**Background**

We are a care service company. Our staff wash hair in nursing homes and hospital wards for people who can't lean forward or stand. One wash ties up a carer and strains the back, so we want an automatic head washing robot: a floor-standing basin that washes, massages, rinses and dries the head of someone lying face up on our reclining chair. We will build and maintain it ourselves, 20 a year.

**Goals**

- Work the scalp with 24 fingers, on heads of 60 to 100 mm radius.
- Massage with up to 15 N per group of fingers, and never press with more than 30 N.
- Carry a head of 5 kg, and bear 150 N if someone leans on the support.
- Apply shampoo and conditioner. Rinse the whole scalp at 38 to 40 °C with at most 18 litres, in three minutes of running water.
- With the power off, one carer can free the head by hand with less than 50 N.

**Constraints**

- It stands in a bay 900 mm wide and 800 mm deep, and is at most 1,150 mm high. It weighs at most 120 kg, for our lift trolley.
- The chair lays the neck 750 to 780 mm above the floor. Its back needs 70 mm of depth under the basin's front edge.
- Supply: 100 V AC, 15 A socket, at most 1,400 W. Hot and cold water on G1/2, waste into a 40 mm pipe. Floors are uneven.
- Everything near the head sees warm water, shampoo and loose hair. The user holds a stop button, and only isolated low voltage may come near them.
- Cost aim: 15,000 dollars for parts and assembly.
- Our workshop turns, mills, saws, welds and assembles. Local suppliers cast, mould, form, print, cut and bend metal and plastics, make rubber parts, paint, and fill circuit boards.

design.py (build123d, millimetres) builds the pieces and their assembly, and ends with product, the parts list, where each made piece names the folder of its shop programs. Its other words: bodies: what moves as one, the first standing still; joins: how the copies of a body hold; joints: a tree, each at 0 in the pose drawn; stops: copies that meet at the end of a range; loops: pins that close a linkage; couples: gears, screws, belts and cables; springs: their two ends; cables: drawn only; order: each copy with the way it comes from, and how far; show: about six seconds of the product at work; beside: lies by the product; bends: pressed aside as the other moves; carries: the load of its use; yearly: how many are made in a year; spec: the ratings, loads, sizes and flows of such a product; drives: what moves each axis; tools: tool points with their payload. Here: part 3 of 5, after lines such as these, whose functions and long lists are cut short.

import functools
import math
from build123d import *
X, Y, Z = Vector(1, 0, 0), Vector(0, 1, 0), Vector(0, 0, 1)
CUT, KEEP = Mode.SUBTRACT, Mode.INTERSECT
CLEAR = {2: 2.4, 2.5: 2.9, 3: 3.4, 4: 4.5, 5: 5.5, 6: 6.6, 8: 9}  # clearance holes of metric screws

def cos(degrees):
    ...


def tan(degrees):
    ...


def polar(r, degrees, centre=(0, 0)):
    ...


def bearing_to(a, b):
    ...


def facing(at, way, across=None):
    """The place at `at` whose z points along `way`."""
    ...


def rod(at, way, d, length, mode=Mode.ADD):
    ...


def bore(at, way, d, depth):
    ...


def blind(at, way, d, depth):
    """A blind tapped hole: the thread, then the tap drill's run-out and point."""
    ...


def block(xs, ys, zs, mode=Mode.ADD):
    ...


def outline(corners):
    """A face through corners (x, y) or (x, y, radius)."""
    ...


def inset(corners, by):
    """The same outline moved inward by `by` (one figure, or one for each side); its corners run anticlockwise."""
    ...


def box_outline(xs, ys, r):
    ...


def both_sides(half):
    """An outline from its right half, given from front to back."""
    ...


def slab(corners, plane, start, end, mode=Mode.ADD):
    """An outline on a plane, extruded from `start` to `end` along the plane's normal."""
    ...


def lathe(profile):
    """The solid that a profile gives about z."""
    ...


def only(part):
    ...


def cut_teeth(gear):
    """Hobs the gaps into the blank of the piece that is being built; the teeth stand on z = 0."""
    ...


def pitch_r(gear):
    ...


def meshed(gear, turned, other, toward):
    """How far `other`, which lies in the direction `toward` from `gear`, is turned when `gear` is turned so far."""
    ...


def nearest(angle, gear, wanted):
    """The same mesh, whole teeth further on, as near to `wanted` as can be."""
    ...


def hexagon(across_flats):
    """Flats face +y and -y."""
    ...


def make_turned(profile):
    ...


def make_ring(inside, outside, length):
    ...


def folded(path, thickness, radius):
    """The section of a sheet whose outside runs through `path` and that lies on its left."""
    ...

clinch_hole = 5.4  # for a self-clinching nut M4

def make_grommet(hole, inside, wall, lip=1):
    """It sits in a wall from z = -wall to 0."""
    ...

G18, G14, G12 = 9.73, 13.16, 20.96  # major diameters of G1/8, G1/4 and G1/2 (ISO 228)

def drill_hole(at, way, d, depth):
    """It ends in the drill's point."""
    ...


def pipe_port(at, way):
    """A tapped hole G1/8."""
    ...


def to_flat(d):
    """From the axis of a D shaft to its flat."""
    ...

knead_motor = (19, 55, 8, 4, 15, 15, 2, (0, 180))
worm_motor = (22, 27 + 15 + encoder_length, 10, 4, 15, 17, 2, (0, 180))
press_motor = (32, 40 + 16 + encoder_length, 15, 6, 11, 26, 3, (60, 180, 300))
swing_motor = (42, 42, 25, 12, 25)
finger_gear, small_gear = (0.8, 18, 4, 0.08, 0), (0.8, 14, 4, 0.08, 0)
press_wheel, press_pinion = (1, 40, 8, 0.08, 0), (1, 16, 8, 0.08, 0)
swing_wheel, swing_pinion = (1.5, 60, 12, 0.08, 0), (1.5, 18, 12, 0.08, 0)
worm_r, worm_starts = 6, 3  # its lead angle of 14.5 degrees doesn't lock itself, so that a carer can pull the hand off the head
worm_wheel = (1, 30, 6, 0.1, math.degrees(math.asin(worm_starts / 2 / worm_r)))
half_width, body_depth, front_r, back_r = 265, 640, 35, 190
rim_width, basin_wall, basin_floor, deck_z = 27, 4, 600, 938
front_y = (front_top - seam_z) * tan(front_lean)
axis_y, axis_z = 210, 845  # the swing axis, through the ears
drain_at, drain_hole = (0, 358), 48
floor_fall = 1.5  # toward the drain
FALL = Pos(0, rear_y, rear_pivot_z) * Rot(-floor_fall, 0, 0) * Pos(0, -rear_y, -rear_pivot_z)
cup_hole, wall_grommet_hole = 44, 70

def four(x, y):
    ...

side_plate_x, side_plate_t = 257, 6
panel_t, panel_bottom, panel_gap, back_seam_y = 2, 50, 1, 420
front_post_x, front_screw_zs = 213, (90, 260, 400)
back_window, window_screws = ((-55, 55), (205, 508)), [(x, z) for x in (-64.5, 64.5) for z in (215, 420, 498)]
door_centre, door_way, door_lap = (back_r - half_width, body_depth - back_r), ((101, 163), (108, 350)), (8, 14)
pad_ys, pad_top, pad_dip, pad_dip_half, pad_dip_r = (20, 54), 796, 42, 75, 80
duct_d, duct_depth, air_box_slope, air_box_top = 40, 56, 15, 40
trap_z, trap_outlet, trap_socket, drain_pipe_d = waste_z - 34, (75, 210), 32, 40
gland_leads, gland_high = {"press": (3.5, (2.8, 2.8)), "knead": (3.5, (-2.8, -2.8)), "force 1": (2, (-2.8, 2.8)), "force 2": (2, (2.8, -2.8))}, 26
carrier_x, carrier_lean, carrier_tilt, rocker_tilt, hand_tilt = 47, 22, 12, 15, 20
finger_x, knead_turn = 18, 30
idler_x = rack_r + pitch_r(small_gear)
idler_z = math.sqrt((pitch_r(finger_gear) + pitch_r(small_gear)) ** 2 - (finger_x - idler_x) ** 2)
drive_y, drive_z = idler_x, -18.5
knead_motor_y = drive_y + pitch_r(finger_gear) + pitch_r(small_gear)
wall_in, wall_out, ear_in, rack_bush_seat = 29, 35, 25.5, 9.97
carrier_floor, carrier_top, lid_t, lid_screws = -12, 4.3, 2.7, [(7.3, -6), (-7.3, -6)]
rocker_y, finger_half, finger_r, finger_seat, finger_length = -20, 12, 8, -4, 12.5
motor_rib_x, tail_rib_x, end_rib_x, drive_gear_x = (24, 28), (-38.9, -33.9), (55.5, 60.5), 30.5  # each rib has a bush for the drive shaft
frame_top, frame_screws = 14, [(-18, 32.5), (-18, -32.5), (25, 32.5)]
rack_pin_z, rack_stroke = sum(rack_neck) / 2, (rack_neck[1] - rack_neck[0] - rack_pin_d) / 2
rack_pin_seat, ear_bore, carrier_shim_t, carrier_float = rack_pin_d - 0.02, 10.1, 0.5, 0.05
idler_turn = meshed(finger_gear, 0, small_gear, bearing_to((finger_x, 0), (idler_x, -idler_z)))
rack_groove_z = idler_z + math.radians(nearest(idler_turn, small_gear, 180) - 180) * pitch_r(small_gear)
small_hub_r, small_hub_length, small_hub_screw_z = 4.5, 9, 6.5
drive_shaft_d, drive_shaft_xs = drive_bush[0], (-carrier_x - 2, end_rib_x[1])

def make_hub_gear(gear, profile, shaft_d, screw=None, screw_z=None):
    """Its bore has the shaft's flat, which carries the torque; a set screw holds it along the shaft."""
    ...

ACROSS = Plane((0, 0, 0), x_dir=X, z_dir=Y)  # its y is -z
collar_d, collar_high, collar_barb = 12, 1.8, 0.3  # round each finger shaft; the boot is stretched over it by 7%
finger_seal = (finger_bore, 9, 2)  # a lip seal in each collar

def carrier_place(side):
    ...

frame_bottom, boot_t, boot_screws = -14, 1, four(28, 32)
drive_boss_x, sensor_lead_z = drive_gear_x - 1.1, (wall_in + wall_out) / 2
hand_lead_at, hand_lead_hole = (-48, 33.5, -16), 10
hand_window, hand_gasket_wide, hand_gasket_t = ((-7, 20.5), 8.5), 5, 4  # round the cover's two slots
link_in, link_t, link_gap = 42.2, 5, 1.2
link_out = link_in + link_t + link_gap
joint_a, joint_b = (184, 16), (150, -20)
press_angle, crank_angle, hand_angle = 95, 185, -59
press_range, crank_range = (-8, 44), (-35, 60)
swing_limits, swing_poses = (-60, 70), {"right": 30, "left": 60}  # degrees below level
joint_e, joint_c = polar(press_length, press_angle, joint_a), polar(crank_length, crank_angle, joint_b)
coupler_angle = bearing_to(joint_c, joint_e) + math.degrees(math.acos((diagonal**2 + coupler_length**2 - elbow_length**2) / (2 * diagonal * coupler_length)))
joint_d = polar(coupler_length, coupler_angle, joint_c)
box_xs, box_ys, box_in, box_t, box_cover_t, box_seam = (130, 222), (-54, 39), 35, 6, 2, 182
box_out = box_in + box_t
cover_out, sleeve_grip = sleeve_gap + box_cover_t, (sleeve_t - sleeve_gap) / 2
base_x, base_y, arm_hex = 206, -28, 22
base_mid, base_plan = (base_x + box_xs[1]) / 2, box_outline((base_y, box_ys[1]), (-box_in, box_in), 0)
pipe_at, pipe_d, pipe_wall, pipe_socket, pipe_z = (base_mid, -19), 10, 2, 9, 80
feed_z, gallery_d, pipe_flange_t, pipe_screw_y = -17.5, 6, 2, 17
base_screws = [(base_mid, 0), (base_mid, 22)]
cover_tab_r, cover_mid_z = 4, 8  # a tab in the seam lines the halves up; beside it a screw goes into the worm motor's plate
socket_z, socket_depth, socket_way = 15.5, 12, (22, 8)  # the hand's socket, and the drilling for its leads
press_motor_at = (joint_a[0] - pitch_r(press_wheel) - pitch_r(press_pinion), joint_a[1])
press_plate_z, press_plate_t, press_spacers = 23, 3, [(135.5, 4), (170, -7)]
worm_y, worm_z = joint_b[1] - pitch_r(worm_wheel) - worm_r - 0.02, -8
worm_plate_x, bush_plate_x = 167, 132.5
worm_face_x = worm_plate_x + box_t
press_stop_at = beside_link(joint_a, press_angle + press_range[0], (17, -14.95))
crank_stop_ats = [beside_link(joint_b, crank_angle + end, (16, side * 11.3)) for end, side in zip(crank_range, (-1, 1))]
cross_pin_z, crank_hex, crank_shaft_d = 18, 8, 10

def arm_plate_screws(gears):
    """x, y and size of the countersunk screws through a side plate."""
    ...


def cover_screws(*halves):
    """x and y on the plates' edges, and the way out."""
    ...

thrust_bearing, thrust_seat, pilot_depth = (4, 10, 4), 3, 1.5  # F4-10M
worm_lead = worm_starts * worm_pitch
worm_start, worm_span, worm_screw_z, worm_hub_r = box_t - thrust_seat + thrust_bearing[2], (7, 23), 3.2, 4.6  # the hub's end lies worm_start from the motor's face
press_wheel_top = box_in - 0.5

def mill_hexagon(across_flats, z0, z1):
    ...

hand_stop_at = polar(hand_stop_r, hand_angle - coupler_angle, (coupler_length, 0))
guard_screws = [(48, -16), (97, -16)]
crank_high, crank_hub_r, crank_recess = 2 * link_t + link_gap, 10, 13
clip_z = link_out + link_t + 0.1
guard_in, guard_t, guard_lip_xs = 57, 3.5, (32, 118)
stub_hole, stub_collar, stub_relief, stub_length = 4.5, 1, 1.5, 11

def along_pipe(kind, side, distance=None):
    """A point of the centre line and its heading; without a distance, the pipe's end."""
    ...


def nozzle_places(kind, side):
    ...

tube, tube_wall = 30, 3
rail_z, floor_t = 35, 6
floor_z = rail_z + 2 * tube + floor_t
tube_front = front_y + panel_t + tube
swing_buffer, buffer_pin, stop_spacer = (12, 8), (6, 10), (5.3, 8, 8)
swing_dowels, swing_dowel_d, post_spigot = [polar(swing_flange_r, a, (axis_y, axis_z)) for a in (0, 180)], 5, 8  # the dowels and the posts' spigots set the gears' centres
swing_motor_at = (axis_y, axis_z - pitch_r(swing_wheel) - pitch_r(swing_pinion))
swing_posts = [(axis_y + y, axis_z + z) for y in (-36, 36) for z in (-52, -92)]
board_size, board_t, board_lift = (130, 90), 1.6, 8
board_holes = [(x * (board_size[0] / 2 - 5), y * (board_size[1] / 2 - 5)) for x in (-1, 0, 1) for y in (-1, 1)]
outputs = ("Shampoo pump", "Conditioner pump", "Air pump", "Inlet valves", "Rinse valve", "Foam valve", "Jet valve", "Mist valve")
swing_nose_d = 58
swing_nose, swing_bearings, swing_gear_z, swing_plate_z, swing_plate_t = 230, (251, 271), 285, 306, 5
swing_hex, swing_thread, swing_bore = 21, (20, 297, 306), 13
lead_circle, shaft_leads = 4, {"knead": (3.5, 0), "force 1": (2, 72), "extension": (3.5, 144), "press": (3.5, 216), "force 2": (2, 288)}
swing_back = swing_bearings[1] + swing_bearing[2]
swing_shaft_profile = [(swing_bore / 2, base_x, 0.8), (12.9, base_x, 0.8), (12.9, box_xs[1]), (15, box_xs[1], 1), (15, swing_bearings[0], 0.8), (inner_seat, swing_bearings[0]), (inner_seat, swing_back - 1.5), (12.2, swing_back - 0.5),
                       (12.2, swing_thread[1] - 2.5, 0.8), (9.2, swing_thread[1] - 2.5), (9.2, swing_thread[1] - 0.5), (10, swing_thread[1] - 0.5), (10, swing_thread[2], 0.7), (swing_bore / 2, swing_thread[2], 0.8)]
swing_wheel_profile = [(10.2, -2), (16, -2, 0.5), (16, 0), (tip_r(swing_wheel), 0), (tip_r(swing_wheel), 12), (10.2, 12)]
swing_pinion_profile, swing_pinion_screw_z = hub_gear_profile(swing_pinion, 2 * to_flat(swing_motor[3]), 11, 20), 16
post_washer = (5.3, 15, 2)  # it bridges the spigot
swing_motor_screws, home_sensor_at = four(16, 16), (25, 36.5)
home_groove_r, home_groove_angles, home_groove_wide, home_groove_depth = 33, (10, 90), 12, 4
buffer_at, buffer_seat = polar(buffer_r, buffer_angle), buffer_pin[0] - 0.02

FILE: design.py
def make_swing_shaft():
    with BuildPart() as shaft:
        add(lathe(swing_shaft_profile))
        mill_hexagon(arm_hex - 0.05, base_x, box_xs[1])
        mill_hexagon(swing_hex - 0.05, swing_back - 0.5, swing_thread[1] - 2.5)
    return only(shaft)


def home_groove():
    start, end = home_groove_angles
    with BuildSketch() as groove:
        SlotArc(Edge.make_three_point_arc(*(polar(home_groove_r, a) for a in (start, (start + end) / 2, end))), home_groove_wide)
    return groove.sketch


def make_swing_wheel():
    """The home sensor looks into its groove over one half of the swing, so that the drive always knows which way its zero lies."""
    with BuildPart() as wheel:
        add(lathe(swing_wheel_profile))
        cut_teeth(swing_wheel)
        slab(hexagon(swing_hex), Plane.XY, -2, swing_wheel[2], CUT)
        slab(home_groove(), Plane.XY, swing_wheel[2] - home_groove_depth, swing_wheel[2], CUT)
        bore((*buffer_at, 0), Z, buffer_seat, swing_wheel[2])
    return only(wheel)


def make_swing_buffer():
    """A steel pin with a polyurethane head; the head hangs under z = 0."""
    (pin, length), (head, high) = buffer_pin, swing_buffer
    return make_turned([(0, -high), (head / 2, -high, 0.5), (head / 2, 0), (pin / 2, 0), (pin / 2, length, 0.6), (0, length)])


def make_swing_pinion():
    return make_hub_gear(swing_pinion, swing_pinion_profile, swing_motor[3], 5, swing_pinion_screw_z)


def make_swing_motor_plate():
    """About the motor's shaft."""
    with BuildPart() as plate:
        slab([(-45, -43, 8), (45, -43, 8), (45, 46, 8), (16, 46, 6), (8, 26, 6), (-45, 26, 8)], Plane.XY, 0, swing_plate_t)
        for at, d in [((0, 0), swing_motor[2]), (home_sensor_at, 8), *((at, CLEAR[4]) for at in swing_motor_screws), *(((y - swing_motor_at[0], z - swing_motor_at[1]), post_spigot) for y, z in swing_posts)]:
            bore((*at, 0), Z, d, swing_plate_t)
    return only(plate)


def make_swing_motor():
    """An angle gearmotor with encoder. Its brake holds 4 N m at the arm, twice what the arm weighs there, and slips when a carer pushes the arm up with 39 N.
    The face is z = 0, the shaft points along +z and the motor along -y."""
    with BuildPart() as case:
        slab(box_outline((-22, 22), (-26, 22), 5), Plane.XY, -42, 0)
        rod((0, 0, 0), Z, swing_motor[2] - 0.04, 2)
        with Locations(facing((0, -26, -21), -Y)):
            add(lathe([(0, 0), (20.5, 0), (20.5, 45), (19.5, 45), (19.5, 47), (20, 47), (20, 118), (18, 118), (18, 150, 2), (0, 150)]))
        bore((0, 0, 2), -Z, 12.06, 10)
        for at in swing_motor_screws:
            bore((*at, 0), -Z, 4, 10)
    return only(case)


def make_lock_nut():
    """KM4."""
    with BuildPart() as nut:
        add(make_ring(20, 32, 6))
        for k in range(4):
            with Locations(Rot(0, 0, 90 * k) * Pos(16, 0, 3)):
                Box(4, 4, 6, mode=CUT)
    return only(nut)


def make_wall_grommet():
    """It seals the bearing housing's nose in the basin's wall."""
    return make_grommet(wall_grommet_hole, swing_nose_d - 2.4, basin_wall, 3)


def make_lead_seal():
    """A slit insert that keeps water out of the hollow shaft; z = 0 is the shaft's inner end."""
    with BuildPart() as seal:
        add(lathe([(0, -1.5), (8.5, -1.5), (8.5, 0), (swing_bore / 2 + 0.4, 0), (swing_bore / 2 + 0.4, 10, 0.8), (0, 10)]))
        for d, angle in shaft_leads.values():
            bore((*polar(lead_circle, angle), -1.5), Z, d, 12)
    return only(seal)


def make_home_sensor():
    return make_turned([(0, 0), (4, 0, 0.5), (4, 26), (3, 26), (3, 30), (0, 30)])


# ---------------------------------------------------------------- water, air and electrics on the floor plate
# middle, size and the two screws' distance along x, for each unit that stands on a foot of 3
units = {"Shampoo pump": ((-48, 535), (46, 56, 72), 62), "Conditioner pump": ((28, 535), (46, 56, 72), 62), "Air pump": ((-142, 420), (56, 100, 70), 72),
         "Mixing valve": ((133, 568), (100, 44, 50), 112),
         "Power supply": ((-84, 192), (230, 127, 41), 244), "Contactor": ((-80, 314), (45, 70, 76), 59), "Heater relay": ((10, 314), (45, 58, 26), 59)}
nipple, unit_ports = 16, {"Shampoo pump": (-10, 10), "Conditioner pump": (-10, 10), "Air pump": (-14, 14), "Mixing valve": (-38, -19, 0, 19, 38)}
in_box = ("Power supply", "Contactor", "Heater relay")
# The blower stands on posts under a hood, and draws its air from below. A probe on the floor plate beside it feels a leak, and the main board then drops the contactor and shuts the inlets.
blower_at, blower_lift, blower_case, blower_barrel, blower_high, blower_intake = (184, 486), 80, (110, 83), (60, 175), 200, 50
blower_screws, hood_screws, blower_lead_at = [polar(60, 45 + 90 * k) for k in range(4)], [polar(25.5, 90 * k) for k in range(4)], (0, -40)
hood_t, hood_bend_r, hood_gasket_t, hood_gasket_gap = 1.5, 6, 3, 2.5
hood_path, hood_top = [(duct_d / 2 + 0.5, 0), (37, 0), (67.5, 94), (67.5, 199)], blower_barrel[1] + hood_gasket_gap + hood_t
leak_at, leak_size = (126, 486), (24, 6)
control_xs, control_ys, control_high, control_t = (-232, 232), (124, 364), 120, 1.5
control_boards = {"Servo board": (146, 172), "Main board": (146, 274)}
# No lead passes the control box's top. A hood on a gasket sheds what drips from above, and the leads come in at the back from below, through membranes.
control_opening, control_top = box_outline((-214, 214), (134, 350), 6), control_high + 0.5 + control_t
control_gasket_t, control_gasket_gap, control_skirt = 3, 2, 14
control_cover_screws = [(x, y) for x in (-222, 222) for y in (150, 334)]
control_lid_screws = [(x, y) for x in (-245, 245) for y in (180, 330)]
heavy_d = 7  # a sheathed lead with two or three cores of 1.5 mm2
# middle and pitch of each entry plate, and the diameters of its leads, which lie in two rows
entry_z, entry_rows = 99, (-5, 5)
entries = {"Mains entry": (-70, 9, {"supply": heavy_d, "contactor": heavy_d, "power 2": 5, "power 1": 5, "heater": heavy_d}),
           "Signal entry": (125, 6.5, {"bus 2": 3.5, **{name: d for name, (d, _) in gland_leads.items()}, **dict.fromkeys(outputs[:3], 3.5), "Inlet valves": 3, "leak": 3, **dict.fromkeys(outputs[4:], 3),
                                       "level": 3, "monitor": 4, "stop": 4, "temperature": 3, "bus 1": 3.5})}
floor_drains = [box_outline((x - 25, x + 25), (385, 400), 7) for x in (-60, 30, 125)]  # under the leads' drip loops
# Rinse water and foam meet in the arms' gallery, the mist's air has a port of its own, and the fixed jets have their own valve and gallery, which also flushes the mist nozzle and the foam mixer.
manifold_at, manifold_size, manifold_screws = (0, 470), (190, 44, 28), [(-88, -15), (88, -15)]
valve_xs, outlet_xs = {"Rinse valve": -66, "Foam valve": -34, "Mist valve": -2, "Jet valve": 30}, (-54, -2, 26, 43, 60, 77)
manifold_plan = box_outline(*((-v / 2, v / 2) for v in manifold_size[:2]), 3)
gallery_y, riser_y, manifold_port_z, valve_screws = 8, -6, 13, [(-10, -14), (10, 16)]
bottle_angles, bottle_d, bottle_seat, bottle_cup_high = (150, 114), 76, 8, 20
bottle_ats = [polar(138, angle, door_centre) for angle in bottle_angles]
panel_plate_y, panel_plate_screws, panel_plate_t = body_depth - panel_t, [(-45, 618), (45, 618)], 2
inlet_ats, mains_at, data_at, pendant_socket_at = [(-32, 235), (32, 235)], (0, 408), (36, 300), (-36, 300)
mains_inlet = (32, 24.6, 28)  # IEC 60320 C20, snap-in: width, height and depth behind its flange
inlet_thread, inlet_valve_out, inlet_valve_coil = 24, (30, -46), (55, -19)
drain_pipe_start, drain_pipe_length, drain_grommet_hole = (0, drain_at[1] + trap_outlet[0] - trap_socket, trap_z - trap_outlet[1]), 326, 48
drain_line = Axis((FALL * Pos(*drain_pipe_start)).position, Plane(FALL).y_dir)
drain_out_at = (0, drain_line.position.Z - (panel_plate_y - panel_plate_t / 2 - drain_line.position.Y) * tan(floor_fall))
breaker_z, breaker_size, breaker_nose, breaker_screws = 468, (54, 70, 68), (46, 30), (-28, 28)
mains_box_z, mains_box_size, mains_box_screws = 446, (100, 124, 105), four(42, 54)
mains_box_leads = {"supply": (heavy_d, (-41, 544)), "contactor": (heavy_d, (-32, 544)), "earth": (3, (-34, 596))}  # they leave through membranes in its bottom
earth_at, pendant_at = (-90, 606), (345, 130)
foam_mixer_at, foam_mixer_screws = (-218, 405), [polar(26, 45), polar(26, 225)]


def unit_screws(name):
    (x, y), _, apart = units[name]
    return [(x - apart / 2, y), (x + apart / 2, y)]


def box_screws():
    """Holes through the control box's floor, and their threads in the floor plate."""
    return [*((*at, 4) for name in in_box for at in unit_screws(name)), *((x + dx, y + dy, 3) for x, y in control_boards.values() for dx, dy in board_holes)]


def floor_taps():
    outside = [at for name in units if name not in in_box for at in unit_screws(name)] + control_lid_screws + bottle_ats + panel_plate_screws + [earth_at] + [(manifold_at[0] + x, manifold_at[1] + y) for x, y in manifold_screws]
    outside += [(foam_mixer_at[0] - y, foam_mixer_at[1] + x) for x, y in foam_mixer_screws]
    outside += [leak_at, *((blower_at[0] + x, blower_at[1] + y) for x, y in blower_screws)]
    return [*box_screws(), *((*at, 4) for at in outside)]


def make_floor_plate():
    edge, front, inner, outer = side_plate_x - 1, front_y + 7, front_post_x - tube / 2 - 2, front_post_x + tube / 2 + 2
    with BuildPart() as plate:
        slab(both_sides([(inner, front), (inner, tube_front + 2), (outer, tube_front + 2), (outer, front), (edge, front, 24), (edge, body_depth - 9, back_r - 9)]), Plane.XY, 0, floor_t)
        for x, y, d in floor_taps():
            bore((x, y, 0), Z, d, floor_t)
        for slot in floor_drains:
            slab(slot, Plane.XY, 0, floor_t, CUT)
    return only(plate)

def make_unit(name):
    """A bought unit on its foot, about the middle of that foot."""
    _, (wide, deep, high), apart = units[name]
    with BuildPart() as unit:
        slab(box_outline((-apart / 2 - 6, apart / 2 + 6), (-min(deep / 2, 22), min(deep / 2, 22)), 4), Plane.XY, 0, 3)
        if name == "Air pump":
            block((-wide / 4, wide / 4), (-20, 20), (3, high / 2))
            rod((0, -deep / 2, high - wide / 2), Y, wide - 8, deep * 0.65)
            slab(box_outline((-wide / 2, wide / 2), (high - wide, high), 10), Plane.XZ, -deep / 2, -deep * 0.15)
            for x in unit_ports[name]:
                rod((x, deep * 0.33, high), Z, 8, nipple)
        elif name == "Mixing valve":
            block((-wide / 4, wide / 4), (-12, 12), (3, high / 2))
            rod((-wide / 2, 0, high - deep / 2), X, deep, wide)
            for x in unit_ports[name]:
                rod((x, 0, high - 5), Z, 10, 5 + nipple)
        else:
            slab(box_outline((-wide / 2, wide / 2), (-deep / 2, deep / 2), 3), Plane.XY, 0, high if name in in_box else high - 22)
            if name not in in_box:
                rod((0, 0, high - 22), Z, wide - 2, 22)
                for x in unit_ports[name]:
                    rod((x, 0, high), Z, 5, nipple)
        for x in (-apart / 2, apart / 2):
            bore((x, 0, 0), Z, CLEAR[4], 3)
    return only(unit)


def make_blower():
    """Its underside, with the intake and the lead, is z = 0."""
    (case_d, case_top), (barrel_d, barrel_top) = blower_case, blower_barrel
    with BuildPart() as blower:
        add(lathe([(blower_intake / 2, 0), (64.5, 0), (64.5, 3), (case_d / 2, 3), (case_d / 2, case_top, 4), (barrel_d / 2, case_top), (barrel_d / 2, barrel_top), (duct_d / 2, barrel_top),
                   (duct_d / 2, blower_high), (duct_d / 2 - 2, blower_high), (duct_d / 2 - 2, case_top / 2), (blower_intake / 2, case_top / 2)]))
        for at in blower_screws:
            bore((*at, 0), Z, CLEAR[4], 3)
        for at in hood_screws:
            bore((*at, barrel_top), -Z, 4, 10)
    return only(blower)


def make_blower_hood():
    """Roof down, as it is spun. Its skirt sheds drips and spray outside the blower and below its intake."""
    with BuildPart() as hood:
        with BuildSketch(Plane.XZ):
            add(outline(folded(hood_path, hood_t, hood_bend_r)))
        revolve(axis=Axis.Z)
        for at in hood_screws:
            bore((*at, 0), Z, CLEAR[4], hood_t)
    return only(hood)


def make_hood_gasket():
    """It seals the hood round the blower's outlet."""
    with BuildPart() as gasket:
        add(make_ring(duct_d - 0.6, blower_barrel[0] + 2, hood_gasket_t))
        for at in hood_screws:
            bore((*at, 0), Z, CLEAR[4], hood_gasket_t)
    return only(gasket)


def make_control_box():
    y0, y1 = control_ys
    with BuildPart() as box:
        slab(folded([(y0, control_high), (y0, 0), (y1, 0), (y1, control_high)], control_t, 2), Plane.YZ, *control_xs)
        for x, y, d in box_screws():
            bore((x, y, 0), Z, CLEAR[d], control_t)
        for x in range(-200, 10, 20):
            slab(box_outline((x, x + 5), (25, 75), 2.4), Plane.XZ, -y0 - control_t, -y0, CUT)
        for name, (x, _, _) in entries.items():
            slab(Pos(x, entry_z) * outline(entry_plan(name, 0)), Plane.XZ, -y1, control_t - y1, CUT)
    return only(box)


def entry_holes(name):
    """Place and diameter of each lead in an entry plate."""
    _, pitch, leads = entries[name]
    return {lead: (pitch * (k - (len(leads) - 1) / 2), entry_rows[k % 2], d) for k, (lead, d) in enumerate(leads.items())}


def entry_plan(name, out):
    _, pitch, leads = entries[name]
    wide, high = pitch * (len(leads) - 1) / 2 + 7 + out, entry_rows[1] + 6 + out
    return box_outline((-wide, wide), (-high, high), 4 + out)


def make_entry_plate(name):
    """Its membranes close round the leads and grip them; its z points into the box, from the wall's outside."""
    with BuildPart() as plate:
        for out, start, end in ((3, -3, 0), (0, 0, control_t), (1, control_t, control_t + 2)):
            slab(entry_plan(name, out), Plane.XY, start, end)
        for x, y, d in entry_holes(name).values():
            bore((x, y, -3), Z, d, 10)
    return only(plate)


def make_control_lid():
    x, top, foot = control_xs[1] + 0.5, control_high + 0.5, control_xs[1] + 22
    with BuildPart() as lid:
        slab(folded([(-foot, 0), (-x, 0), (-x, top), (x, top), (x, 0), (foot, 0)], control_t, 2), Plane.XZ, -control_ys[1] - 2, 2 - control_ys[0])
        for at in control_lid_screws:
            bore((*at, 0), Z, CLEAR[4], control_t)
        slab(control_opening, Plane.XY, top, control_top, CUT)
        for at in control_cover_screws:
            bore((*at, top), Z, clinch_hole, control_t)
    return only(lid)


def make_control_cover():
    """A hood; z = 0 is its underside."""
    y0, y1, hem = control_ys[0] - 6, control_ys[1] + 6, control_t - control_skirt
    with BuildPart() as cover:
        slab(folded([(y1, hem), (y1, control_t), (y0, control_t), (y0, hem)], control_t, 2), Plane.YZ, control_xs[0] - 8, control_xs[1] + 8)
        for at in control_cover_screws:
            bore((*at, 0), Z, CLEAR[4], control_t)
    return only(cover)


def make_control_gasket():
    with BuildPart() as gasket:
        slab(inset(control_opening, [-10, -14, -10, -14]), Plane.XY, 0, control_gasket_t)
        slab(control_opening, Plane.XY, 0, control_gasket_t, CUT)
        for at in control_cover_screws:
            bore((*at, 0), Z, CLEAR[4], control_gasket_t)
    return only(gasket)


def make_board():
    wide, deep = board_size
    with BuildPart() as board:
        block((-wide / 2, wide / 2), (-deep / 2, deep / 2), (0, board_t))
        for at in board_holes:
            bore((*at, 0), Z, 3.2, board_t)
    return only(board)


def manifold_ports():
    """The G1/8 ports, with the depth of each one's drilling: an inlet before each valve, the ends of the two galleries, the outlets at the back, and the two for flushing in front."""
    wide, deep, _ = manifold_size
    inlets = [(Vector(x, -deep / 2, manifold_port_z), Y, riser_y + deep / 2 + 3) for x in valve_xs.values()]
    ends = [(Vector(side * wide / 2, gallery_y, manifold_port_z), -side * X, wide / 2 - side * x + 2) for side, x in ((-1, valve_xs["Foam valve"]), (1, outlet_xs[2]))]
    outlets = [(Vector(x, deep / 2, manifold_port_z), -Y, deep / 2 - gallery_y + 1) for x in outlet_xs]
    return [*inlets, *ends, *outlets, *((Vector(x, -deep / 2, manifold_port_z), Y, deep / 2 + gallery_y - 1) for x in outlet_xs[-2:])]


def make_manifold():
    high = manifold_size[2]
    with BuildPart() as manifold:
        slab(manifold_plan, Plane.XY, 0, high)
        for at, way, depth in manifold_ports():
            drill_hole(at, way, gallery_d, depth)
            pipe_port(at, way)
        for x in valve_xs.values():
            for y in (riser_y, gallery_y):
                bore((x, y, manifold_port_z), Z, 5, high)
            for dx, y in valve_screws:
                blind((x + dx, y, high), -Z, 3, 6)
        for at in manifold_screws:
            bore((*at, 0), Z, CLEAR[4], high)
    return only(manifold)


def make_valve():
    with BuildPart() as valve:
        slab(box_outline((-14.5, 14.5), (-19, 21), 3), Plane.XY, 0, 6)
        slab(box_outline((-13, 13), (-9.5, 11.5), 3), Plane.XY, 6, 52)
        slab(box_outline((-3, 3), (riser_y - 3, gallery_y + 3), 2.9), Plane.XY, 0, 4, CUT)
        for at in valve_screws:
            bore((*at, 0), Z, CLEAR[3], 6)
    return only(valve)


foam_mixer_high, foam_mixer_ports = 70, [(X, 16), (-Y, 16), (Y, 16)]  # shampoo, air and flushing water
foam_mesh_z, foam_cap_reach, foam_seal_depth = 30, 27, 1.55  # the cap has M24 x 1.5 and an O-ring 25 x 2
foam_thread_end = foam_mixer_high - foam_cap_reach - 3
foam_body_profile = [(0, 0), (32, 0, 0.5), (32, 3, 0.5), (20, 3), (20, foam_mixer_high, 0.5), (14.8, foam_mixer_high), (14.8, foam_mixer_high - foam_seal_depth), (12, foam_mixer_high - foam_seal_depth), (12, foam_thread_end),
                     (11.25, foam_thread_end), (11.25, foam_mesh_z), (10, foam_mesh_z), (10, 8), (0, 8)]
foam_cap_profile = [(4.4, -foam_cap_reach), (12, -foam_cap_reach, 1), (12, -3), (11, -3), (11, 0), (20, 0, 0.5), (20, 8, 1), (G18 / 2, 8), (G18 / 2, 0), (4.4, 0)]


def make_foam_mixer():
    """Thinned shampoo and air meet under a plug of mesh. Each rinse begins with the jet and foam valves open, so that water washes the mesh clean; after the last, the air blows mixer, hoses and pipes empty."""
    with BuildPart() as body:
        add(lathe(foam_body_profile))
        for way, z in foam_mixer_ports:
            bore((0, 0, z), way, G18, 21)
        for at in foam_mixer_screws:
            bore((*at, 0), Z, CLEAR[4], 3)
    return only(body)


def make_bottle():
    r = bottle_d / 2
    return make_turned([(0, 0), (r, 0, 4), (r, 165), (16, 188), (16, 206), (3, 206), (3, 203), (13, 203), (13, 187), (r - 1.2, 164), (r - 1.2, 1.2, 3.5), (0, 1.2)])


def make_bottle_cup():
    r = bottle_d / 2
    return make_turned([(CLEAR[4] / 2, 0), (r + 3, 0), (r + 3, bottle_cup_high), (r + 0.4, bottle_cup_high, 1), (r + 0.4, bottle_seat), (r - 8, bottle_seat), (r - 8, 3), (CLEAR[4] / 2, 3)])


def mains_screws():
    return [*((0, breaker_z + z) for z in breaker_screws), *((x, mains_box_z + z) for x, z in mains_box_screws)]


def make_connector_plate():
    """It stands on the floor plate, and is screwed to the back panel round its window."""
    y = panel_plate_y
    with BuildPart() as plate:
        slab(folded([(panel_plate_screws[0][1] - 12, floor_z), (y, floor_z), (y, back_window[1][1] + 8)], panel_plate_t, 2), Plane.YZ, -74, 74)
        for at in panel_plate_screws:
            bore((*at, floor_z), Z, CLEAR[4], panel_plate_t)
        for (x, z), d in [*((at, 21.5) for at in inlet_ats), (drain_out_at, drain_grommet_hole), (data_at, 12.5), (pendant_socket_at, 12.5), *((at, clinch_hole) for at in window_screws), *((at, CLEAR[4]) for at in mains_screws())]:
            bore((x, y, z), -Y, d, panel_plate_t)
        wide, high = (v / 2 + 0.5 for v in breaker_nose)
        slab(box_outline((-wide, wide), (breaker_z - high, breaker_z + high), 1), Plane.XZ, -y, panel_plate_t - y, CUT)
        wide, high = (v / 2 + 0.1 for v in mains_inlet[:2])
        block((mains_at[0] - wide, mains_at[0] + wide), (y - panel_plate_t, y), (mains_at[1] - high, mains_at[1] + high), CUT)  # IEC 60320 C20, snap-in
    return only(plate)


def make_inlet():
    """A G1/2 bulkhead nipple."""
    with BuildPart() as inlet:
        add(lathe([(5, -inlet_thread), (G12 / 2, -inlet_thread), (G12 / 2, 26), (5, 26)]))
        slab(hexagon(27), Plane.XY, 0, 8)
        bore((0, 0, 0), Z, 10, 8)
    return only(inlet)


def make_inlet_valve():
    """Two check valves, a reducer to 1 bar and a solenoid that is shut without power, so that no hose ever sees the mains' pressure. Its union nut takes the nipple's end at z = 0."""
    with BuildPart() as valve:
        slab(hexagon(26), Plane.XY, -4, 10)
        rod((0, 0, 0), -Z, 24, 56)
        block((8, inlet_valve_coil[0]), (-15, 15), (inlet_valve_coil[1] - 13, inlet_valve_coil[1] + 13))
        rod((0, 0, inlet_valve_out[1]), X, 10, inlet_valve_out[0])
        bore((0, 0, 0), Z, G12, 10)
    return only(valve)


def make_drain_pipe():
    """It is pushed in from behind, through a grommet into the trap, and falls as the basin's floor does; its end is the back of the machine."""
    return make_ring(drain_pipe_d - 3.6, drain_pipe_d, drain_pipe_length)


def make_mains_box():
    """It covers the backs of the breaker and the mains inlet; its rim, with the seal, is z = 0, and its y is up."""
    wide, high, deep = mains_box_size
    plan = box_outline((-wide / 2, wide / 2), (-high / 2, high / 2), 6)
    with BuildPart() as box:
        slab(plan, Plane.XY, 0, deep)
        slab(inset(plan, 2.5), Plane.XY, 0, deep - 2.5, CUT)
        for x, y in mains_box_screws:
            block((x * 0.88, math.copysign(wide / 2 - 2, x)), (y * 0.9, math.copysign(high / 2 - 2, y)), (0, 14))
            bore((x, y, 0), Z, 4, 10)
        for d, (x, y) in mains_box_leads.values():
            bore((x, -high / 2, panel_plate_y - panel_plate_t - y), Y, d, 3)
    return only(box)


def make_mains_inlet():
    wide, high, deep = mains_inlet
    with BuildPart() as inlet:
        block((-wide / 2 - 1.5, wide / 2 + 1.5), (-high / 2 - 1.7, high / 2 + 1.7), (0, 2.5))
        block((-wide / 2, wide / 2), (-high / 2, high / 2), (-deep, 0))
        for x in (-wide / 2, wide / 2):
            slab([(x, -panel_plate_t), (x * 1.04, -panel_plate_t), (x, -8)], Plane.XZ, -3, 3)
        slab(box_outline((-14.5, 14.5), (-10.5, 10.5), 3.5), Plane.XY, -17.5, 2.5, CUT)  # for a connector IEC 60320 C19
    return only(inlet)


def make_breaker():
    """It is screwed behind a panel at z = 0, and is reset from outside."""
    wide, high, deep = breaker_size
    with BuildPart() as breaker:
        slab(box_outline((-wide / 2, wide / 2), (-high / 2, high / 2), 3), Plane.XY, -deep, 0)
        slab(box_outline(*((-v / 2, v / 2) for v in breaker_nose), 2), Plane.XY, 0, 4)
        block((-14, -2), (-2, 6), (4, 14))
        rod((12, 0, 4), Z, 7, 2)
        for y in breaker_screws:
            bore((0, y, 0), -Z, 4, 8)
    return only(breaker)


def make_data_socket():
    return make_turned([(0, -16), (6, -16), (6, 0), (9, 0), (9, 4), (6, 4), (6, 14), (4.5, 14), (4.5, 5), (0, 5)])


def make_stop_button():
    return make_turned([(0, -42), (10.9, -42), (10.9, -14), (11, -14), (11, 0), (15, 0), (15, 8), (9, 10), (9, 18), (20, 18), (20, 25), (14, 30), (0, 31)])


def make_stop_pendant():
    """The person in the chair holds it during a wash; its lead leaves along +y."""
    with BuildPart() as pendant:
        slab(box_outline((-26, 26), (-45, 45), 12), Plane.XY, 0, 44)
        fillet(pendant.faces().sort_by(Axis.Z)[-1].edges(), 5)
        with Locations((0, -15, 44)):
            add(lathe([(0, 0), (12, 0), (12, 10), (20, 10), (20, 17), (14, 22), (0, 23)]))
        rod((0, 45, 14), Y, 12, 20)
    return only(pendant)


# ---------------------------------------------------------------- face shield, on a practice head
# z looks out of the face, and y runs from the chin to the brow.
face_place = Pos(0, 104, 910) * Rot(40, 0, 0)
face_r, band_t, band_wide, band_wrap = 76, 7, 20, 250
shield_t, shield_r = 1, face_r + band_t
shield_side = [(-25, -band_wide), (100, -band_wide), (100, 142), (45, 142, 70), (-25, 40, 60)]  # seen from the side
# z, half width, half height and middle of each section
head_rows = [(-198, 17, 22, 44), (-187, 43, 52, 43), (-160, 67, 77, 40), (-124, 76, 100, 25), (-65, 79, 96, 16), (-35, 76, 82, 5), (-band_wide - 1, face_r, face_r, 0)]
neck_d, neck_ys = 100, (5, 130)
shield_stud_d = 4
shield_studs = [facing((*polar(shield_r + shield_t, 90 + turn), -5), (*polar(1, 90 + turn), 0)) for turn in (-55, 0, 55)]


def make_dummy_head():
    slope = math.degrees(math.atan2(pad_dip, pad_dip_half))
    neck_axis = pad_top - pad_dip + pad_dip_r * (1 / cos(slope) - 1) + neck_d / 2
    with BuildPart() as head:
        add(Solid.make_loft([Wire([Edge.make_ellipse(h, w, Plane((0, y, z), x_dir=Y))]) for z, w, h, y in head_rows]))
        add(Solid.revolve(Plane.XZ * outline([(0, -band_wide - 3), (face_r - 0.1, -band_wide - 3), (face_r - 0.1, 50, 49), (0, 50)]), 360, Axis.Z))
        add(Solid.make_loft([(Plane.XY.offset(z) * outline(both_sides([(w, low, w / 2), (w / 2, high, w / 4)]))).outer_wire() for z, w, low, high in ((48, 16, -15, 25), (66, 6, -10, 2))]))
        add(face_place.inverse() * Solid.make_cylinder(neck_d / 2, neck_ys[1] - neck_ys[0], Plane((0, neck_ys[0], neck_axis), z_dir=Y)))
    return only(head)


def make_shield_band():
    """Foam rubber that seals the shield round the face."""
    with BuildPart() as band:
        add(make_ring(2 * face_r - 0.6, 2 * shield_r, band_wide))
        slab([(0, 0), *(polar(3 * shield_r, 90 + side * band_wrap / 2) for side in (1, -1))], Plane.XY, 0, band_wide, CUT)
    return only(band)


def make_face_shield():
    with BuildPart() as form:
        with Locations(Rot(0, 0, -90)):
            rod((0, 0, -band_wide), Z, 2 * shield_r, 200)
        slab(shield_side, Plane.YZ, -100, 100, KEEP)
    sheet = Solid.thicken(Shell([f for f in form.faces().filter_by(GeomType.CYLINDER) if abs(f.normal_at().Z) < 0.001]), shield_t)
    with BuildPart() as shield:
        add(sheet)
        for place in shield_studs:
            bore(place.position, -Plane(place).z_dir, shield_stud_d + 0.1, shield_t + 1)
    return only(shield)


def make_shield_stud():
    r, under = shield_stud_d / 2, -shield_t - 0.1
    return make_turned([(0, under - 1.5), (r - 0.4, under - 1.5), (r + 0.4, under), (r, under), (r, 0), (4.5, 0), (4.5, 1.6, 0.6), (2.2, 1.6), (2.2, 0.6), (0, 0.6)])


# ---------------------------------------------------------------- where each copy stands, what it moves with, and how it goes in
# Screws in metal, set screws and lock nuts are fitted with thread locker; pipe threads and spray caps with thread sealant.
places, board_faces, bodies, order = {}, {}, {"frame": []}, []
joins, joints, stops, loops, couples, bends, drives, springs, tools = ([] for _ in range(9))
FLIP = Rot(180, 0, 0)
ON_SIDE = Plane.YZ.location  # x, y and z of a flat piece lie along y, z and x


class Bench:
    """A group that is built aside, with its own coordinates. Without a name it is the machine itself."""

    def __init__(self, name=None, place=Location(), body="frame", steps=None):
        self.name, self.place, self.body, self.steps = name, place, body, [] if steps is None else steps

    def at(self, place, body=None):
        """The same group, seen from another place."""
        return Bench(self.name, self.place * place, body or self.body, self.steps)

    def aside(self, name, place=Location(), body=None):
        return Bench(name, self.place * place, body or self.body)

    def point(self, *at):
        return [round(v, 3) for v in (self.place * Pos(*at)).position]

    def way(self, way):
        return [round(v, 6) for v in (self.place * Pos(Vector(way))).position - self.place.position]

    def copy(self, piece, place, body=None):
        places.setdefault(piece, []).append(self.place * place)
        name = f"{piece}-{len(places[piece])}"
        bodies.setdefault(body or self.body, []).append(name)
        return name

    def step(self, names, way, travel=40, **more):
        """`way` is where it comes from, or a list of moves from its place outward."""
        route = {"path": [self.way(move) for move in way]} if isinstance(way, list) else {"from": self.way(way), "travel": travel} if way else {}
        self.steps.append({"put": names, **route, **more})

    def put(self, piece, spots, way=None, travel=40, body=None, join=None, **more):
        names = [self.copy(piece, spot, body) for spot in (spots if isinstance(spots, list) else [spots])]
        self.step(names, way, travel, **more)
        joins.extend([name, *join] for name in names if join)
        return names if isinstance(spots, list) else names[0]

    def screws(self, piece, spots, way, body=None, travel=25, join=None):
        """Screws, bushes and the like, whose z points the way they come from."""
        return self.put(piece, [facing(spot, way) for spot in spots], way, travel, body, join)

    def unit(self, pieces, spots, carriers, way, travel=40):
        """The fixed and the moving part of a motor or a bearing."""
        names = [self.copy(*one) for one in zip(pieces, spots, carriers)]
        self.step(names, way, travel)
        return names

    def take(self, group, way, travel=60, **more):
        self.steps.append({"group": group.name, "steps": group.steps})
        self.step([f"@{group.name}"], way, travel, **more)

    def joint(self, name, on, at, axis, limits=None, kind="hinge", **more):
        joints.append({"name": name, "type": kind, "on": on, "moves": name, "at": self.point(*at), "axis": self.way(axis), **({"range": list(limits)} if limits else {}), **more})
        return name


def follows(follower, driver, ratio, between, **more):
    couples.append({"follows": follower, "drive": driver, "ratio": ratio, "between": list(between), **more})


def stop_both_ways(joint, limits, between):
    stops.extend({"joint": joint, "at": end, "between": list(between)} for end in limits)


def hub_screw(bench, place, z, shaft_d, piece, length, body):
    """The set screw of a gear at `place`, whose hole runs along its x."""
    bench.at(place).screws(piece, [(to_flat(shaft_d) + length, 0, z)], X, body, 15)


def kneading_unit(bench, name, boot_piece="Boot"):
    """One motor works eight fingers through two racks; all its gears are greased. `bench.body` carries the frame."""
    hand, shaft_body, motor_body = bench.body, f"{name} knead", f"{name} knead motor"
    frame = bench.put("Hand frame", Location())
    bench.screws("Drive shaft bush", [(drive_boss_x, drive_y, drive_z)], X, travel=8, join=(frame, "press"))
    bench.screws("Drive shaft bush", [(tail_rib_x[0], drive_y, drive_z)], -X, join=(frame, "press"))
    bench.screws("Drive end bush", [(end_rib_x[1], drive_y, drive_z)], X, join=(frame, "press"))
    per_degree = math.radians(pitch_r(small_gear))
    shaft_range = math.floor(10 * rack_stroke / per_degree) / 10
    bench.joint(shaft_body, hand, (0, drive_y, drive_z), X, (-shaft_range, shaft_range))
    racks, seats = [], [(side, word, bench.at(carrier_place(side), f"{name} {word} P2")) for side, word in ((1, "ear"), (-1, "crown"))]
    carriers = []
    for side, word, seat in seats:
        sliding = f"{name} {word} rack"
        carriers.append(seat.put("Carrier", Location(), -Y))
        seat.joint(seat.body, hand, (0, 0, 0), Z, (-carrier_tilt, carrier_tilt), holds_by="load")
        stop_both_ways(seat.body, (-carrier_tilt, carrier_tilt), (carriers[-1], frame))
        for z, way in ((-wall_in, -Y), (wall_in - carrier_shim_t, Y)):
            seat.put("Carrier shim", Pos(0, 0, z), way, 25, hand)  # picked to leave 0.1 of end float
        racks.append(seat.put("Rack", Location(), Z, 75, sliding))
        seat.joint(sliding, hand, (0, 0, 0), Z, (-rack_stroke, rack_stroke), "slide")
        for way in (1, -1):
            seat.screws("Rack bush", [(0, 0, way * wall_out)], way * Z, hand, join=(frame, "press"))
        pin = seat.put("Rack pin", facing((0, carrier_floor, rack_pin_z), Y), -Y, 15, join=(carriers[-1], "press"))
        stop_both_ways(sliding, (-rack_stroke, rack_stroke), (racks[-1], pin))
    boot = bench.put(boot_piece, Location(), -Y, 70)
    bench.screws("Cover screw", [(x, frame_bottom - 0.8 * boot_t, z) for x, z in boot_screws], -Y)  # their heads squeeze it by a fifth
    bends.extend([boot, carrier] for carrier in carriers)
    for (side, word, seat), rack, carrier in zip(seats, racks, carriers):
        rockers = []
        for way, pair in ((-side, "inner"), (side, "outer")):
            idling, turning, rocking = (f"{name} {word} {pair} {what}" for what in ("idler", "gear", "P3"))
            stand = lambda x, z, turn: Pos(way * x, -2, z) * ACROSS.location * Rot(0, 0, turn if way > 0 else 180 - turn)
            idler = seat.put("Idler", stand(idler_x, idler_z, idler_turn), Y, 20, idling)
            gear = seat.put("Finger gear", stand(finger_x, 0, 0), Y, 30, turning)
            seat.joint(idling, seat.body, (way * idler_x, 0, idler_z), Y)
            seat.joint(turning, seat.body, (way * finger_x, 0, 0), Y)
            follows(idling, f"{name} {word} rack", way / per_degree, (idler, rack))
            follows(turning, idling, -small_gear[1] / finger_gear[1], (gear, idler))
            rockers.append((way, gear, turning, rocking))
        seat.put("Carrier lid", Location(), [Y * 3, X * side * 60])
        seat.screws("Lid screw", [(x, carrier_top + lid_t, z) for x, z in lid_screws], Y)
        seat.screws("Finger seal", [(way * finger_x, carrier_floor - collar_high + finger_seal[2], 0) for way in (1, -1)], -Y, travel=15, join=(carrier, "press"))
        for way, gear, turning, rocking in rockers:
            pair = seat.at(Pos(way * finger_x, rocker_y, 0), rocking)
            rocker = pair.put("Rocker", Location(), -Y, 15)
            pair.put("Rocker pin", facing((-7, 0, 0), X), side * X, 20, turning, (gear, "press"))
            pair.joint(rocking, turning, (0, 0, 0), X, (-rocker_tilt, rocker_tilt), holds_by="load")
            stop_both_ways(rocking, (-rocker_tilt, rocker_tilt), (rocker, gear))
            pair.put("Finger", [facing((0, finger_seat, z), -Y) for z in (finger_half, -finger_half)], -Y, 15, join=(rocker, "press"))
            pair.put("Finger film", facing((0, finger_seat, 0), -Y, X), -Y, 20, join=(rocker, "press"))  # it is stretched on, and peeled off for cleaning
    # The drive shaft's gears stand with their z along x, and their x along y.
    along = lambda x, y, turn: Pos(x, y, drive_z) * ON_SIDE * Rot(0, 0, turn)
    shaft_turn = nearest(180 - math.degrees((rack_groove_z - drive_z) / pitch_r(small_gear)), small_gear, 0)
    gear_places = [along(x, drive_y, shaft_turn) for x in (drive_gear_x, carrier_x - 2, -carrier_x - 2)]
    gears = [bench.put(piece, place, Y, 30, shaft_body) for piece, place in zip(("Drive gear", "Hand pinion"), gear_places)]
    bench.put("Drive shaft", along(drive_shaft_xs[0], drive_y, shaft_turn), -X, 125, shaft_body)
    gears.append(bench.put("Hand pinion", gear_places[2], -X, 30, shaft_body))
    for place in gear_places:
        hub_screw(bench, place, small_hub_screw_z, drive_shaft_d, "Set screw M3", 3, shaft_body)
    motor_at = Pos(motor_rib_x[0], knead_motor_y, drive_z) * ON_SIDE
    motor_turn = nearest(meshed(finger_gear, shaft_turn, small_gear, 0), small_gear, 0)
    motor = bench.unit(("Knead motor", "Knead motor shaft"), (motor_at * Rot(0, 0, 90), motor_at * Rot(0, 0, motor_turn)), (hand, motor_body), [X * -1.5, Y * 40])
    bench.screws("Motor screw", [(motor_rib_x[1], knead_motor_y, drive_z + side * knead_motor[5] / 2) for side in (1, -1)], X, travel=12)
    pinion_place = along(drive_gear_x, knead_motor_y, motor_turn)
    gears.append(bench.put("Knead pinion", pinion_place, X, 30, motor_body))
    hub_screw(bench, pinion_place, small_hub_screw_z, knead_motor[3], "Set screw M3", 3, motor_body)
    bench.joint(motor_body, hand, (0, knead_motor_y, drive_z), X)
    follows(motor_body, shaft_body, -finger_gear[1] / small_gear[1], (gears[3], gears[0]))
    for word, rack, pinion in zip(("ear", "crown"), racks, gears[1:3]):
        follows(f"{name} {word} rack", shaft_body, -per_degree, (rack, pinion))
    drives.append({"joint": shaft_body, "by": motor, "rated": 0.9, "peak": 1.25, "speed": 400, "brake": False})  # 11 mN m x 89 x 0.72 x 18 / 14
    return frame


def worm_turn(wheel_turn):
    """How far the worm is turned when its wheel is turned so far about the arm's z."""
    tooth = joint_b[0] + math.radians(nearest(wheel_turn, worm_wheel, 270) - 270) * pitch_r(worm_wheel) - worm_wheel[2] / 2 * tan(worm_wheel[4])
    return 90 - 360 * (worm_face_x - worm_start - tooth) / worm_lead


def pinned(bench, name, body, shaft_place, wheel, wheel_place, way):
    """A crank shaft with its wheel and cross pin."""
    group = bench.aside(name, body=body)
    shaft = group.put("Crank shaft", shaft_place)
    gear = group.put(wheel, wheel_place, way, 70)
    group.at(shaft_place).put("Cross pin", facing((-8, 0, cross_pin_z), X), X, 20, join=(shaft, "press"))
    joins.append([f"Cross pin-{len(places['Cross pin'])}", gear, "press"])
    return group, gear


def worm_drive(arm, name, turning):
    """Motor and worm on one plate, and the worm's far bearings on another; all are greased. Gives the motor's parts and the worm."""
    group, body = arm.aside(f"{name} worm drive"), f"{name} worm"
    face = facing((worm_face_x, worm_y, worm_z), -X, Z)
    turned = face * Rot(0, 0, worm_turn(turning))
    group.put("Worm motor plate", facing((worm_face_x, worm_y, 0), -X, Z))
    motor = group.unit(("Worm motor", "Worm motor shaft"), (face, turned), (arm.body, body), X)
    group.at(face).screws("Worm motor screw", [(*polar(worm_motor[5] / 2, a), box_t) for a in worm_motor[7]], Z)
    washers, half = ("Thrust bearing seat", "Thrust bearing race"), thrust_bearing[2] / 2
    group.unit(washers, [face * Pos(0, 0, worm_start - k * half) for k in (2, 1)], (arm.body, body), -X, 20)
    worm = group.put("Worm", turned * Pos(0, 0, worm_start), -X, 20, body)
    hub_screw(group, turned * Pos(0, 0, worm_start), worm_screw_z, worm_motor[3], "Set screw M3", 3, body)
    shoulder = face * Pos(0, 0, worm_start + worm_span[1])
    group.unit(washers, [shoulder * Pos(0, 0, k * half) * FLIP for k in (2, 1)], (arm.body, body), -X, 20)
    group.put("Worm shim", shoulder * Pos(0, 0, thrust_bearing[2]), -X, 15)  # picked to leave no end play
    group.joint(body, arm.body, (worm_face_x, worm_y, worm_z), -X)
    arm.take(group, -Y)
    end, _ = bushed(arm, f"{name} worm bush plate", "Worm bush plate", facing((bush_plate_x + box_t, worm_y, 0), -X, Z), "Worm bush", [(bush_plate_x, worm_y, worm_z)], -X)
    arm.take(end, -X, 20)
    return motor, worm


def bushed(bench, name, piece, place, bush, spots, way, body=None):
    """A plate or link with its bushes pressed in."""
    group = bench.aside(name, body=body)
    plate = group.put(piece, place)
    group.screws(bush, spots, way, join=(plate, "press"))
    return group, plate


def shaft_ends(bench, at, side, body):
    bench.screws("Washer M4", [(*at, side * (link_in + link_t))], side * Z, body)
    bench.screws("Crank screw", [(*at, side * (link_in + link_t + 1))], side * Z, body)


def link_place(at, angle, z):
    return Pos(*at, z) * Rot(0, 0, angle)


def fit_box_cover(arm, half, way):
    arm.put(f"{half.title()} box cover", Location(), way, 60)
    for x, y, out in cover_screws(half):
        arm.screws("Button screw M3x8", [Vector(x, y, side * (box_in + box_t / 2)) + out * cover_out for side in (1, -1)], out)

def build_arm(word, place):
    """The left arm is the right one turned over; only the pipes differ."""
    swing, press, reach, elbow, coupler, wrist = (f"{word} {what}" for what in ("swing", "press", "extension", "E", "C", "P1"))
    arm = Bench(f"{word} arm", place, swing)
    base = arm.put("Arm base", Location())
    for side in (1, -1):
        arm.screws("Pipe seal", [(*pipe_at, side * (box_in - 1))], side * Z)
    pivots = lambda side: [(*at, side * box_out) for at in (joint_a, joint_b)]
    group, plate = bushed(arm, f"{word} gear side", "Gear side plate", Pos(0, 0, box_in), "Shaft bush", pivots(1), Z)
    press_stop, = group.screws("Press stop", [(*press_stop_at, box_in)], Z, join=(plate, "press"))
    crank_stops = group.screws("Crank stop", [(*at, box_in) for at in crank_stop_ats], Z, join=(plate, "press"))
    arm.take(group, Z)
    arm.screws("Sunk screw M4", [(*at, box_out) for at in base_screws], Z)

    group, wheel = pinned(arm, f"{word} shaft A", press, link_place(joint_a, press_angle, 0), "Press wheel", link_place(joint_a, press_angle, press_wheel_top) * FLIP, Z)
    arm.take(group, -Z, 100)
    group, pinion_body = arm.aside(f"{word} press drive"), f"{word} press motor"
    pinion_turn = nearest(meshed(press_wheel, press_angle, press_pinion, 180), press_pinion, 120)
    group.put("Press motor plate", Pos(0, 0, press_plate_z))
    press_unit = group.unit(("Press motor", "Press motor shaft"), [link_place(press_motor_at, turn, press_plate_z) for turn in (0, pinion_turn)], (swing, pinion_body), -Z)
    group.screws("Cap screw M3x8", [(*polar(press_motor[5] / 2, a, press_motor_at), press_plate_z + press_plate_t) for a in press_motor[7]], Z)
    pinion_place = link_place(press_motor_at, pinion_turn, press_wheel_top) * FLIP
    pinion = group.put("Press pinion", pinion_place, Z, 20, pinion_body, (press_unit[1], "glue"))  # retaining compound
    arm.put("Press spacer", [Pos(*at, press_plate_z + press_plate_t) for at in press_spacers], -Z, 70)
    arm.take(group, -Z, 80)
    arm.screws("Sunk screw M3x20", [(*at, box_out) for at in press_spacers], Z, travel=30)

    wheel_place = link_place(joint_b, crank_angle, worm_z + worm_wheel[2] / 2) * FLIP
    group, wheel_b = pinned(arm, f"{word} shaft B", reach, link_place(joint_b, crank_angle, 0) * FLIP, "Worm wheel", wheel_place, -Z)
    arm.take(group, -Z, 100)
    worm_unit, worm = worm_drive(arm, word, crank_angle)
    small = [(x, y) for x, y, d in arm_plate_screws(False) if d == 3]
    arm.screws("Sunk screw M3x12", [(*at, box_out) for at in small], Z)
    group, plate = bushed(arm, f"{word} plain side", "Plain side plate", Pos(0, 0, -box_out), "Shaft bush", pivots(-1), -Z)
    group.screws("Press stop", [(*press_stop_at, -box_in)], -Z, join=(plate, "press"))
    group.screws("Crank stop", [(*at, -box_in) for at in crank_stop_ats], -Z, join=(plate, "press"))
    arm.take(group, -Z)
    arm.screws("Sunk screw M4", [(*at, -box_out) for at in base_screws], -Z)
    arm.screws("Sunk screw M3x12", [(*at, -box_out) for at in small], -Z)
    arm.put("Box sleeve", Location(), -Z, 100)
    fit_box_cover(arm, "inner", -X)
    arm.screws("Button screw M3x8", [(worm_plate_x + box_t / 2, box_ys[0] - cover_out, cover_mid_z)], -Y)

    # the hand, between its two couplers
    hand_place = link_place(joint_d, hand_angle, 0)
    hand = arm.aside(f"{word} hand", hand_place, wrist)
    frame = kneading_unit(hand, word)
    for side in (1, -1):
        hand.screws("Force sensor", [(0, 0, side * wall_out)], side * Z, join=(frame, "glue"))  # epoxy
    for side in (1, -1):
        hand.put("Hand gasket", Pos(0, 0, wall_out if side > 0 else -wall_out - hand_gasket_t), side * Z, 15, join=(frame, "glue"))
    cover = hand.put("Hand cover", Location(), Y, 60)
    hand.put("Hand seal", Pos(hand_lead_at) * ACROSS.location, Y, 10, join=(cover, "press"))
    hand.screws("Cover screw", [(x, frame_top + 2.5, z) for x, z in frame_screws], Y, travel=30)
    pin = hand.put("Hand pin", Location(), Z, 120, coupler)
    hand = Bench(hand.name, place, coupler, hand.steps)
    plane_one, plane_two = (lambda side, z=z: z if side > 0 else -z - link_t for z in (link_in, link_out))
    stop_pins = []
    for side in (1, -1):
        group = hand.aside(f"{word} coupler {side}")
        link = group.put("Coupler", link_place(joint_c, coupler_angle, plane_one(side)))
        group.put("Crank pin", facing((*joint_c, 0), side * Z), -side * Z, join=(link, "press"))
        stop_pins += group.at(link_place(joint_c, coupler_angle, 0)).screws("Stop pin", [(*hand_stop_at, side * (link_in + link_t - 16))], side * Z, join=(link, "press"))
        hand.take(group, side * Z, 30)
        joins.append([pin, link, "press"])
    stop_both_ways(wrist, (-hand_tilt, hand_tilt), (frame, stop_pins[0]))
    arm.take(hand, -X, 120)

    elbow_angle = bearing_to(joint_e, joint_d)
    for side in (1, -1):
        group, link = bushed(arm, f"{word} press link {side}", "Press link", link_place(joint_a, press_angle, plane_one(side)), "Tie rod bush", [(*joint_e, side * (link_in + link_t))], side * Z, press)
        stops.extend([{"joint": press, "at": press_range[0], "between": [link, press_stop]}] * (side > 0))
        arm.take(group, side * Z, 20)
        shaft_ends(arm, joint_a, side, press)
    arm.put("Tie rod", Pos(*joint_e, 0), Z, 115, elbow)
    for side in (1, -1):
        group, _ = bushed(arm, f"{word} elbow link {side}", "Elbow link", link_place(joint_e, elbow_angle, plane_two(side)), "Pin bush", [(*joint_d, side * link_out)], -side * Z, elbow)
        arm.take(group, side * Z, 20)
        arm.screws("Washer M3", [(*joint_e, side * (link_out + link_t))], side * Z, elbow)
        arm.screws("Button screw M3x8", [(*joint_e, side * (link_out + link_t + 0.8))], side * Z, elbow)
        crank_place = link_place(joint_b, crank_angle, side * (link_in + crank_high)) * (FLIP if side > 0 else Location())
        group, crank = bushed(arm, f"{word} crank {side}", "Crank", crank_place, "Pin bush", [(*joint_c, side * link_out)], -side * Z, reach)
        stops.extend({"joint": reach, "at": end, "between": [crank, stop]} for end, stop in zip(crank_range, crank_stops) if side > 0)
        arm.take(group, side * Z, 20)
        shaft_ends(arm, joint_b, side, reach)
        arm.put("E-clip", [facing((*at, side * (clip_z + 0.05)), side * Z, X) for at in (joint_c, joint_d)], -X, 15, coupler)
        guard = arm.at(link_place(joint_c, coupler_angle, 0), coupler)
        guard.put("Upper guard" if side > 0 else "Lower guard", Location(), side * Z, 25)
        guard.screws("Button screw M3x16", [(*at, side * (guard_in + 1)) for at in guard_screws], side * Z)

    for kind, side in (("brow", 1), ("nape", -1)) if word == "right" else (("brow", -1), ("nape", 1)):
        group = arm.aside(f"{word} {kind} pipe")
        pipe = group.put(f"{word.title()} {kind} pipe", Location())
        end, heading = along_pipe(kind, side)
        group.screws("Pipe plug", [end], heading, join=(pipe, "weld"))  # TIG, all round
        group.put("Pipe flange", link_place(pipe_at, -90, box_out if side > 0 else -box_out - pipe_flange_t), -side * Z, 25, join=(pipe, "weld"))
        for spot in nozzle_places(kind, side):
            group.put("Nozzle stub", spot * Pos(0, 0, stub_collar), Plane(spot).z_dir, 12, join=(pipe, "weld"))
        for spot in nozzle_places(kind, side):
            group.put("Spray nozzle", spot * Pos(0, 0, stub_collar), Plane(spot).z_dir, 14)
        arm.take(group, side * Z, 30)
        arm.screws("Button screw M4x8", [(pipe_at[0], pipe_at[1] - pipe_screw_y, side * (box_out + pipe_flange_t))], side * Z)
    fit_box_cover(arm, "outer", X)
    arm.screws("Hose tail", [(base_mid, box_ys[1], feed_z)], Y)
    for piece in ("Hand socket", "Hand plug"):
        arm.screws(piece, [(base_mid, box_ys[1], socket_z)], Y)

    # As in any five-bar linkage the two ranges depend on each other: the cranks come fully round only once the press links have closed.
    # Low in its swing the controller also keeps the hand off the rear unit and the basin.
    arm.joint(press, swing, (*joint_a, 0), Z, press_range)
    arm.joint(reach, swing, (*joint_b, 0), Z, crank_range, after={press: 32})
    arm.joint(pinion_body, swing, (*press_motor_at, 0), Z)
    arm.joint(elbow, press, (*joint_e, 0), Z)
    arm.joint(coupler, reach, (*joint_c, 0), Z)
    arm.joint(wrist, coupler, (*joint_d, 0), Z, (-hand_tilt, hand_tilt), holds_by="load")
    loops.append({"between": [elbow, coupler], "at": arm.point(*joint_d, 0), "axis": arm.way(Z)})
    follows(pinion_body, press, -press_wheel[1] / press_pinion[1], (pinion, wheel))
    follows(f"{word} worm", reach, worm_wheel[1] / worm_starts, (worm, wheel_b), starts=worm_starts)
    # After power-on, press and extension creep open together at a low current, each until both have stood still: every step leads away from the head and the box,
    # so from any pose they end on their two pins, and take their zero there. Then each swing runs to the end of its groove, and the other drives creep to their stops.
    drives.append({"joint": press, "by": press_unit, "rated": 4.7, "peak": 6.9, "speed": 80, "brake": False})  # 25 mN m x 111 x 0.7 x 2.5
    drives.append({"joint": reach, "by": worm_unit, "rated": 3.8, "peak": 5.1, "speed": 60, "brake": False})  # 16 mN m x 44 x 0.81 x 10 x 0.67
    tools.append({"on": frame, "at": arm.at(hand_place).point(0, -29, 0), "payload_kg": 3})
    return arm


def arm_place(word):
    return Pos(0, axis_y, axis_z) * Rot(-swing_poses[word], 0, 0) * Rot(0, 0 if word == "right" else 180, 0)


def post_screws(machine, x, side, way):
    for piece, more in (("Washer M5", 0), ("Cap screw M5x12", post_washer[2])):
        machine.screws(piece, [(side * x + way * more, *at) for at in swing_posts], way * X)
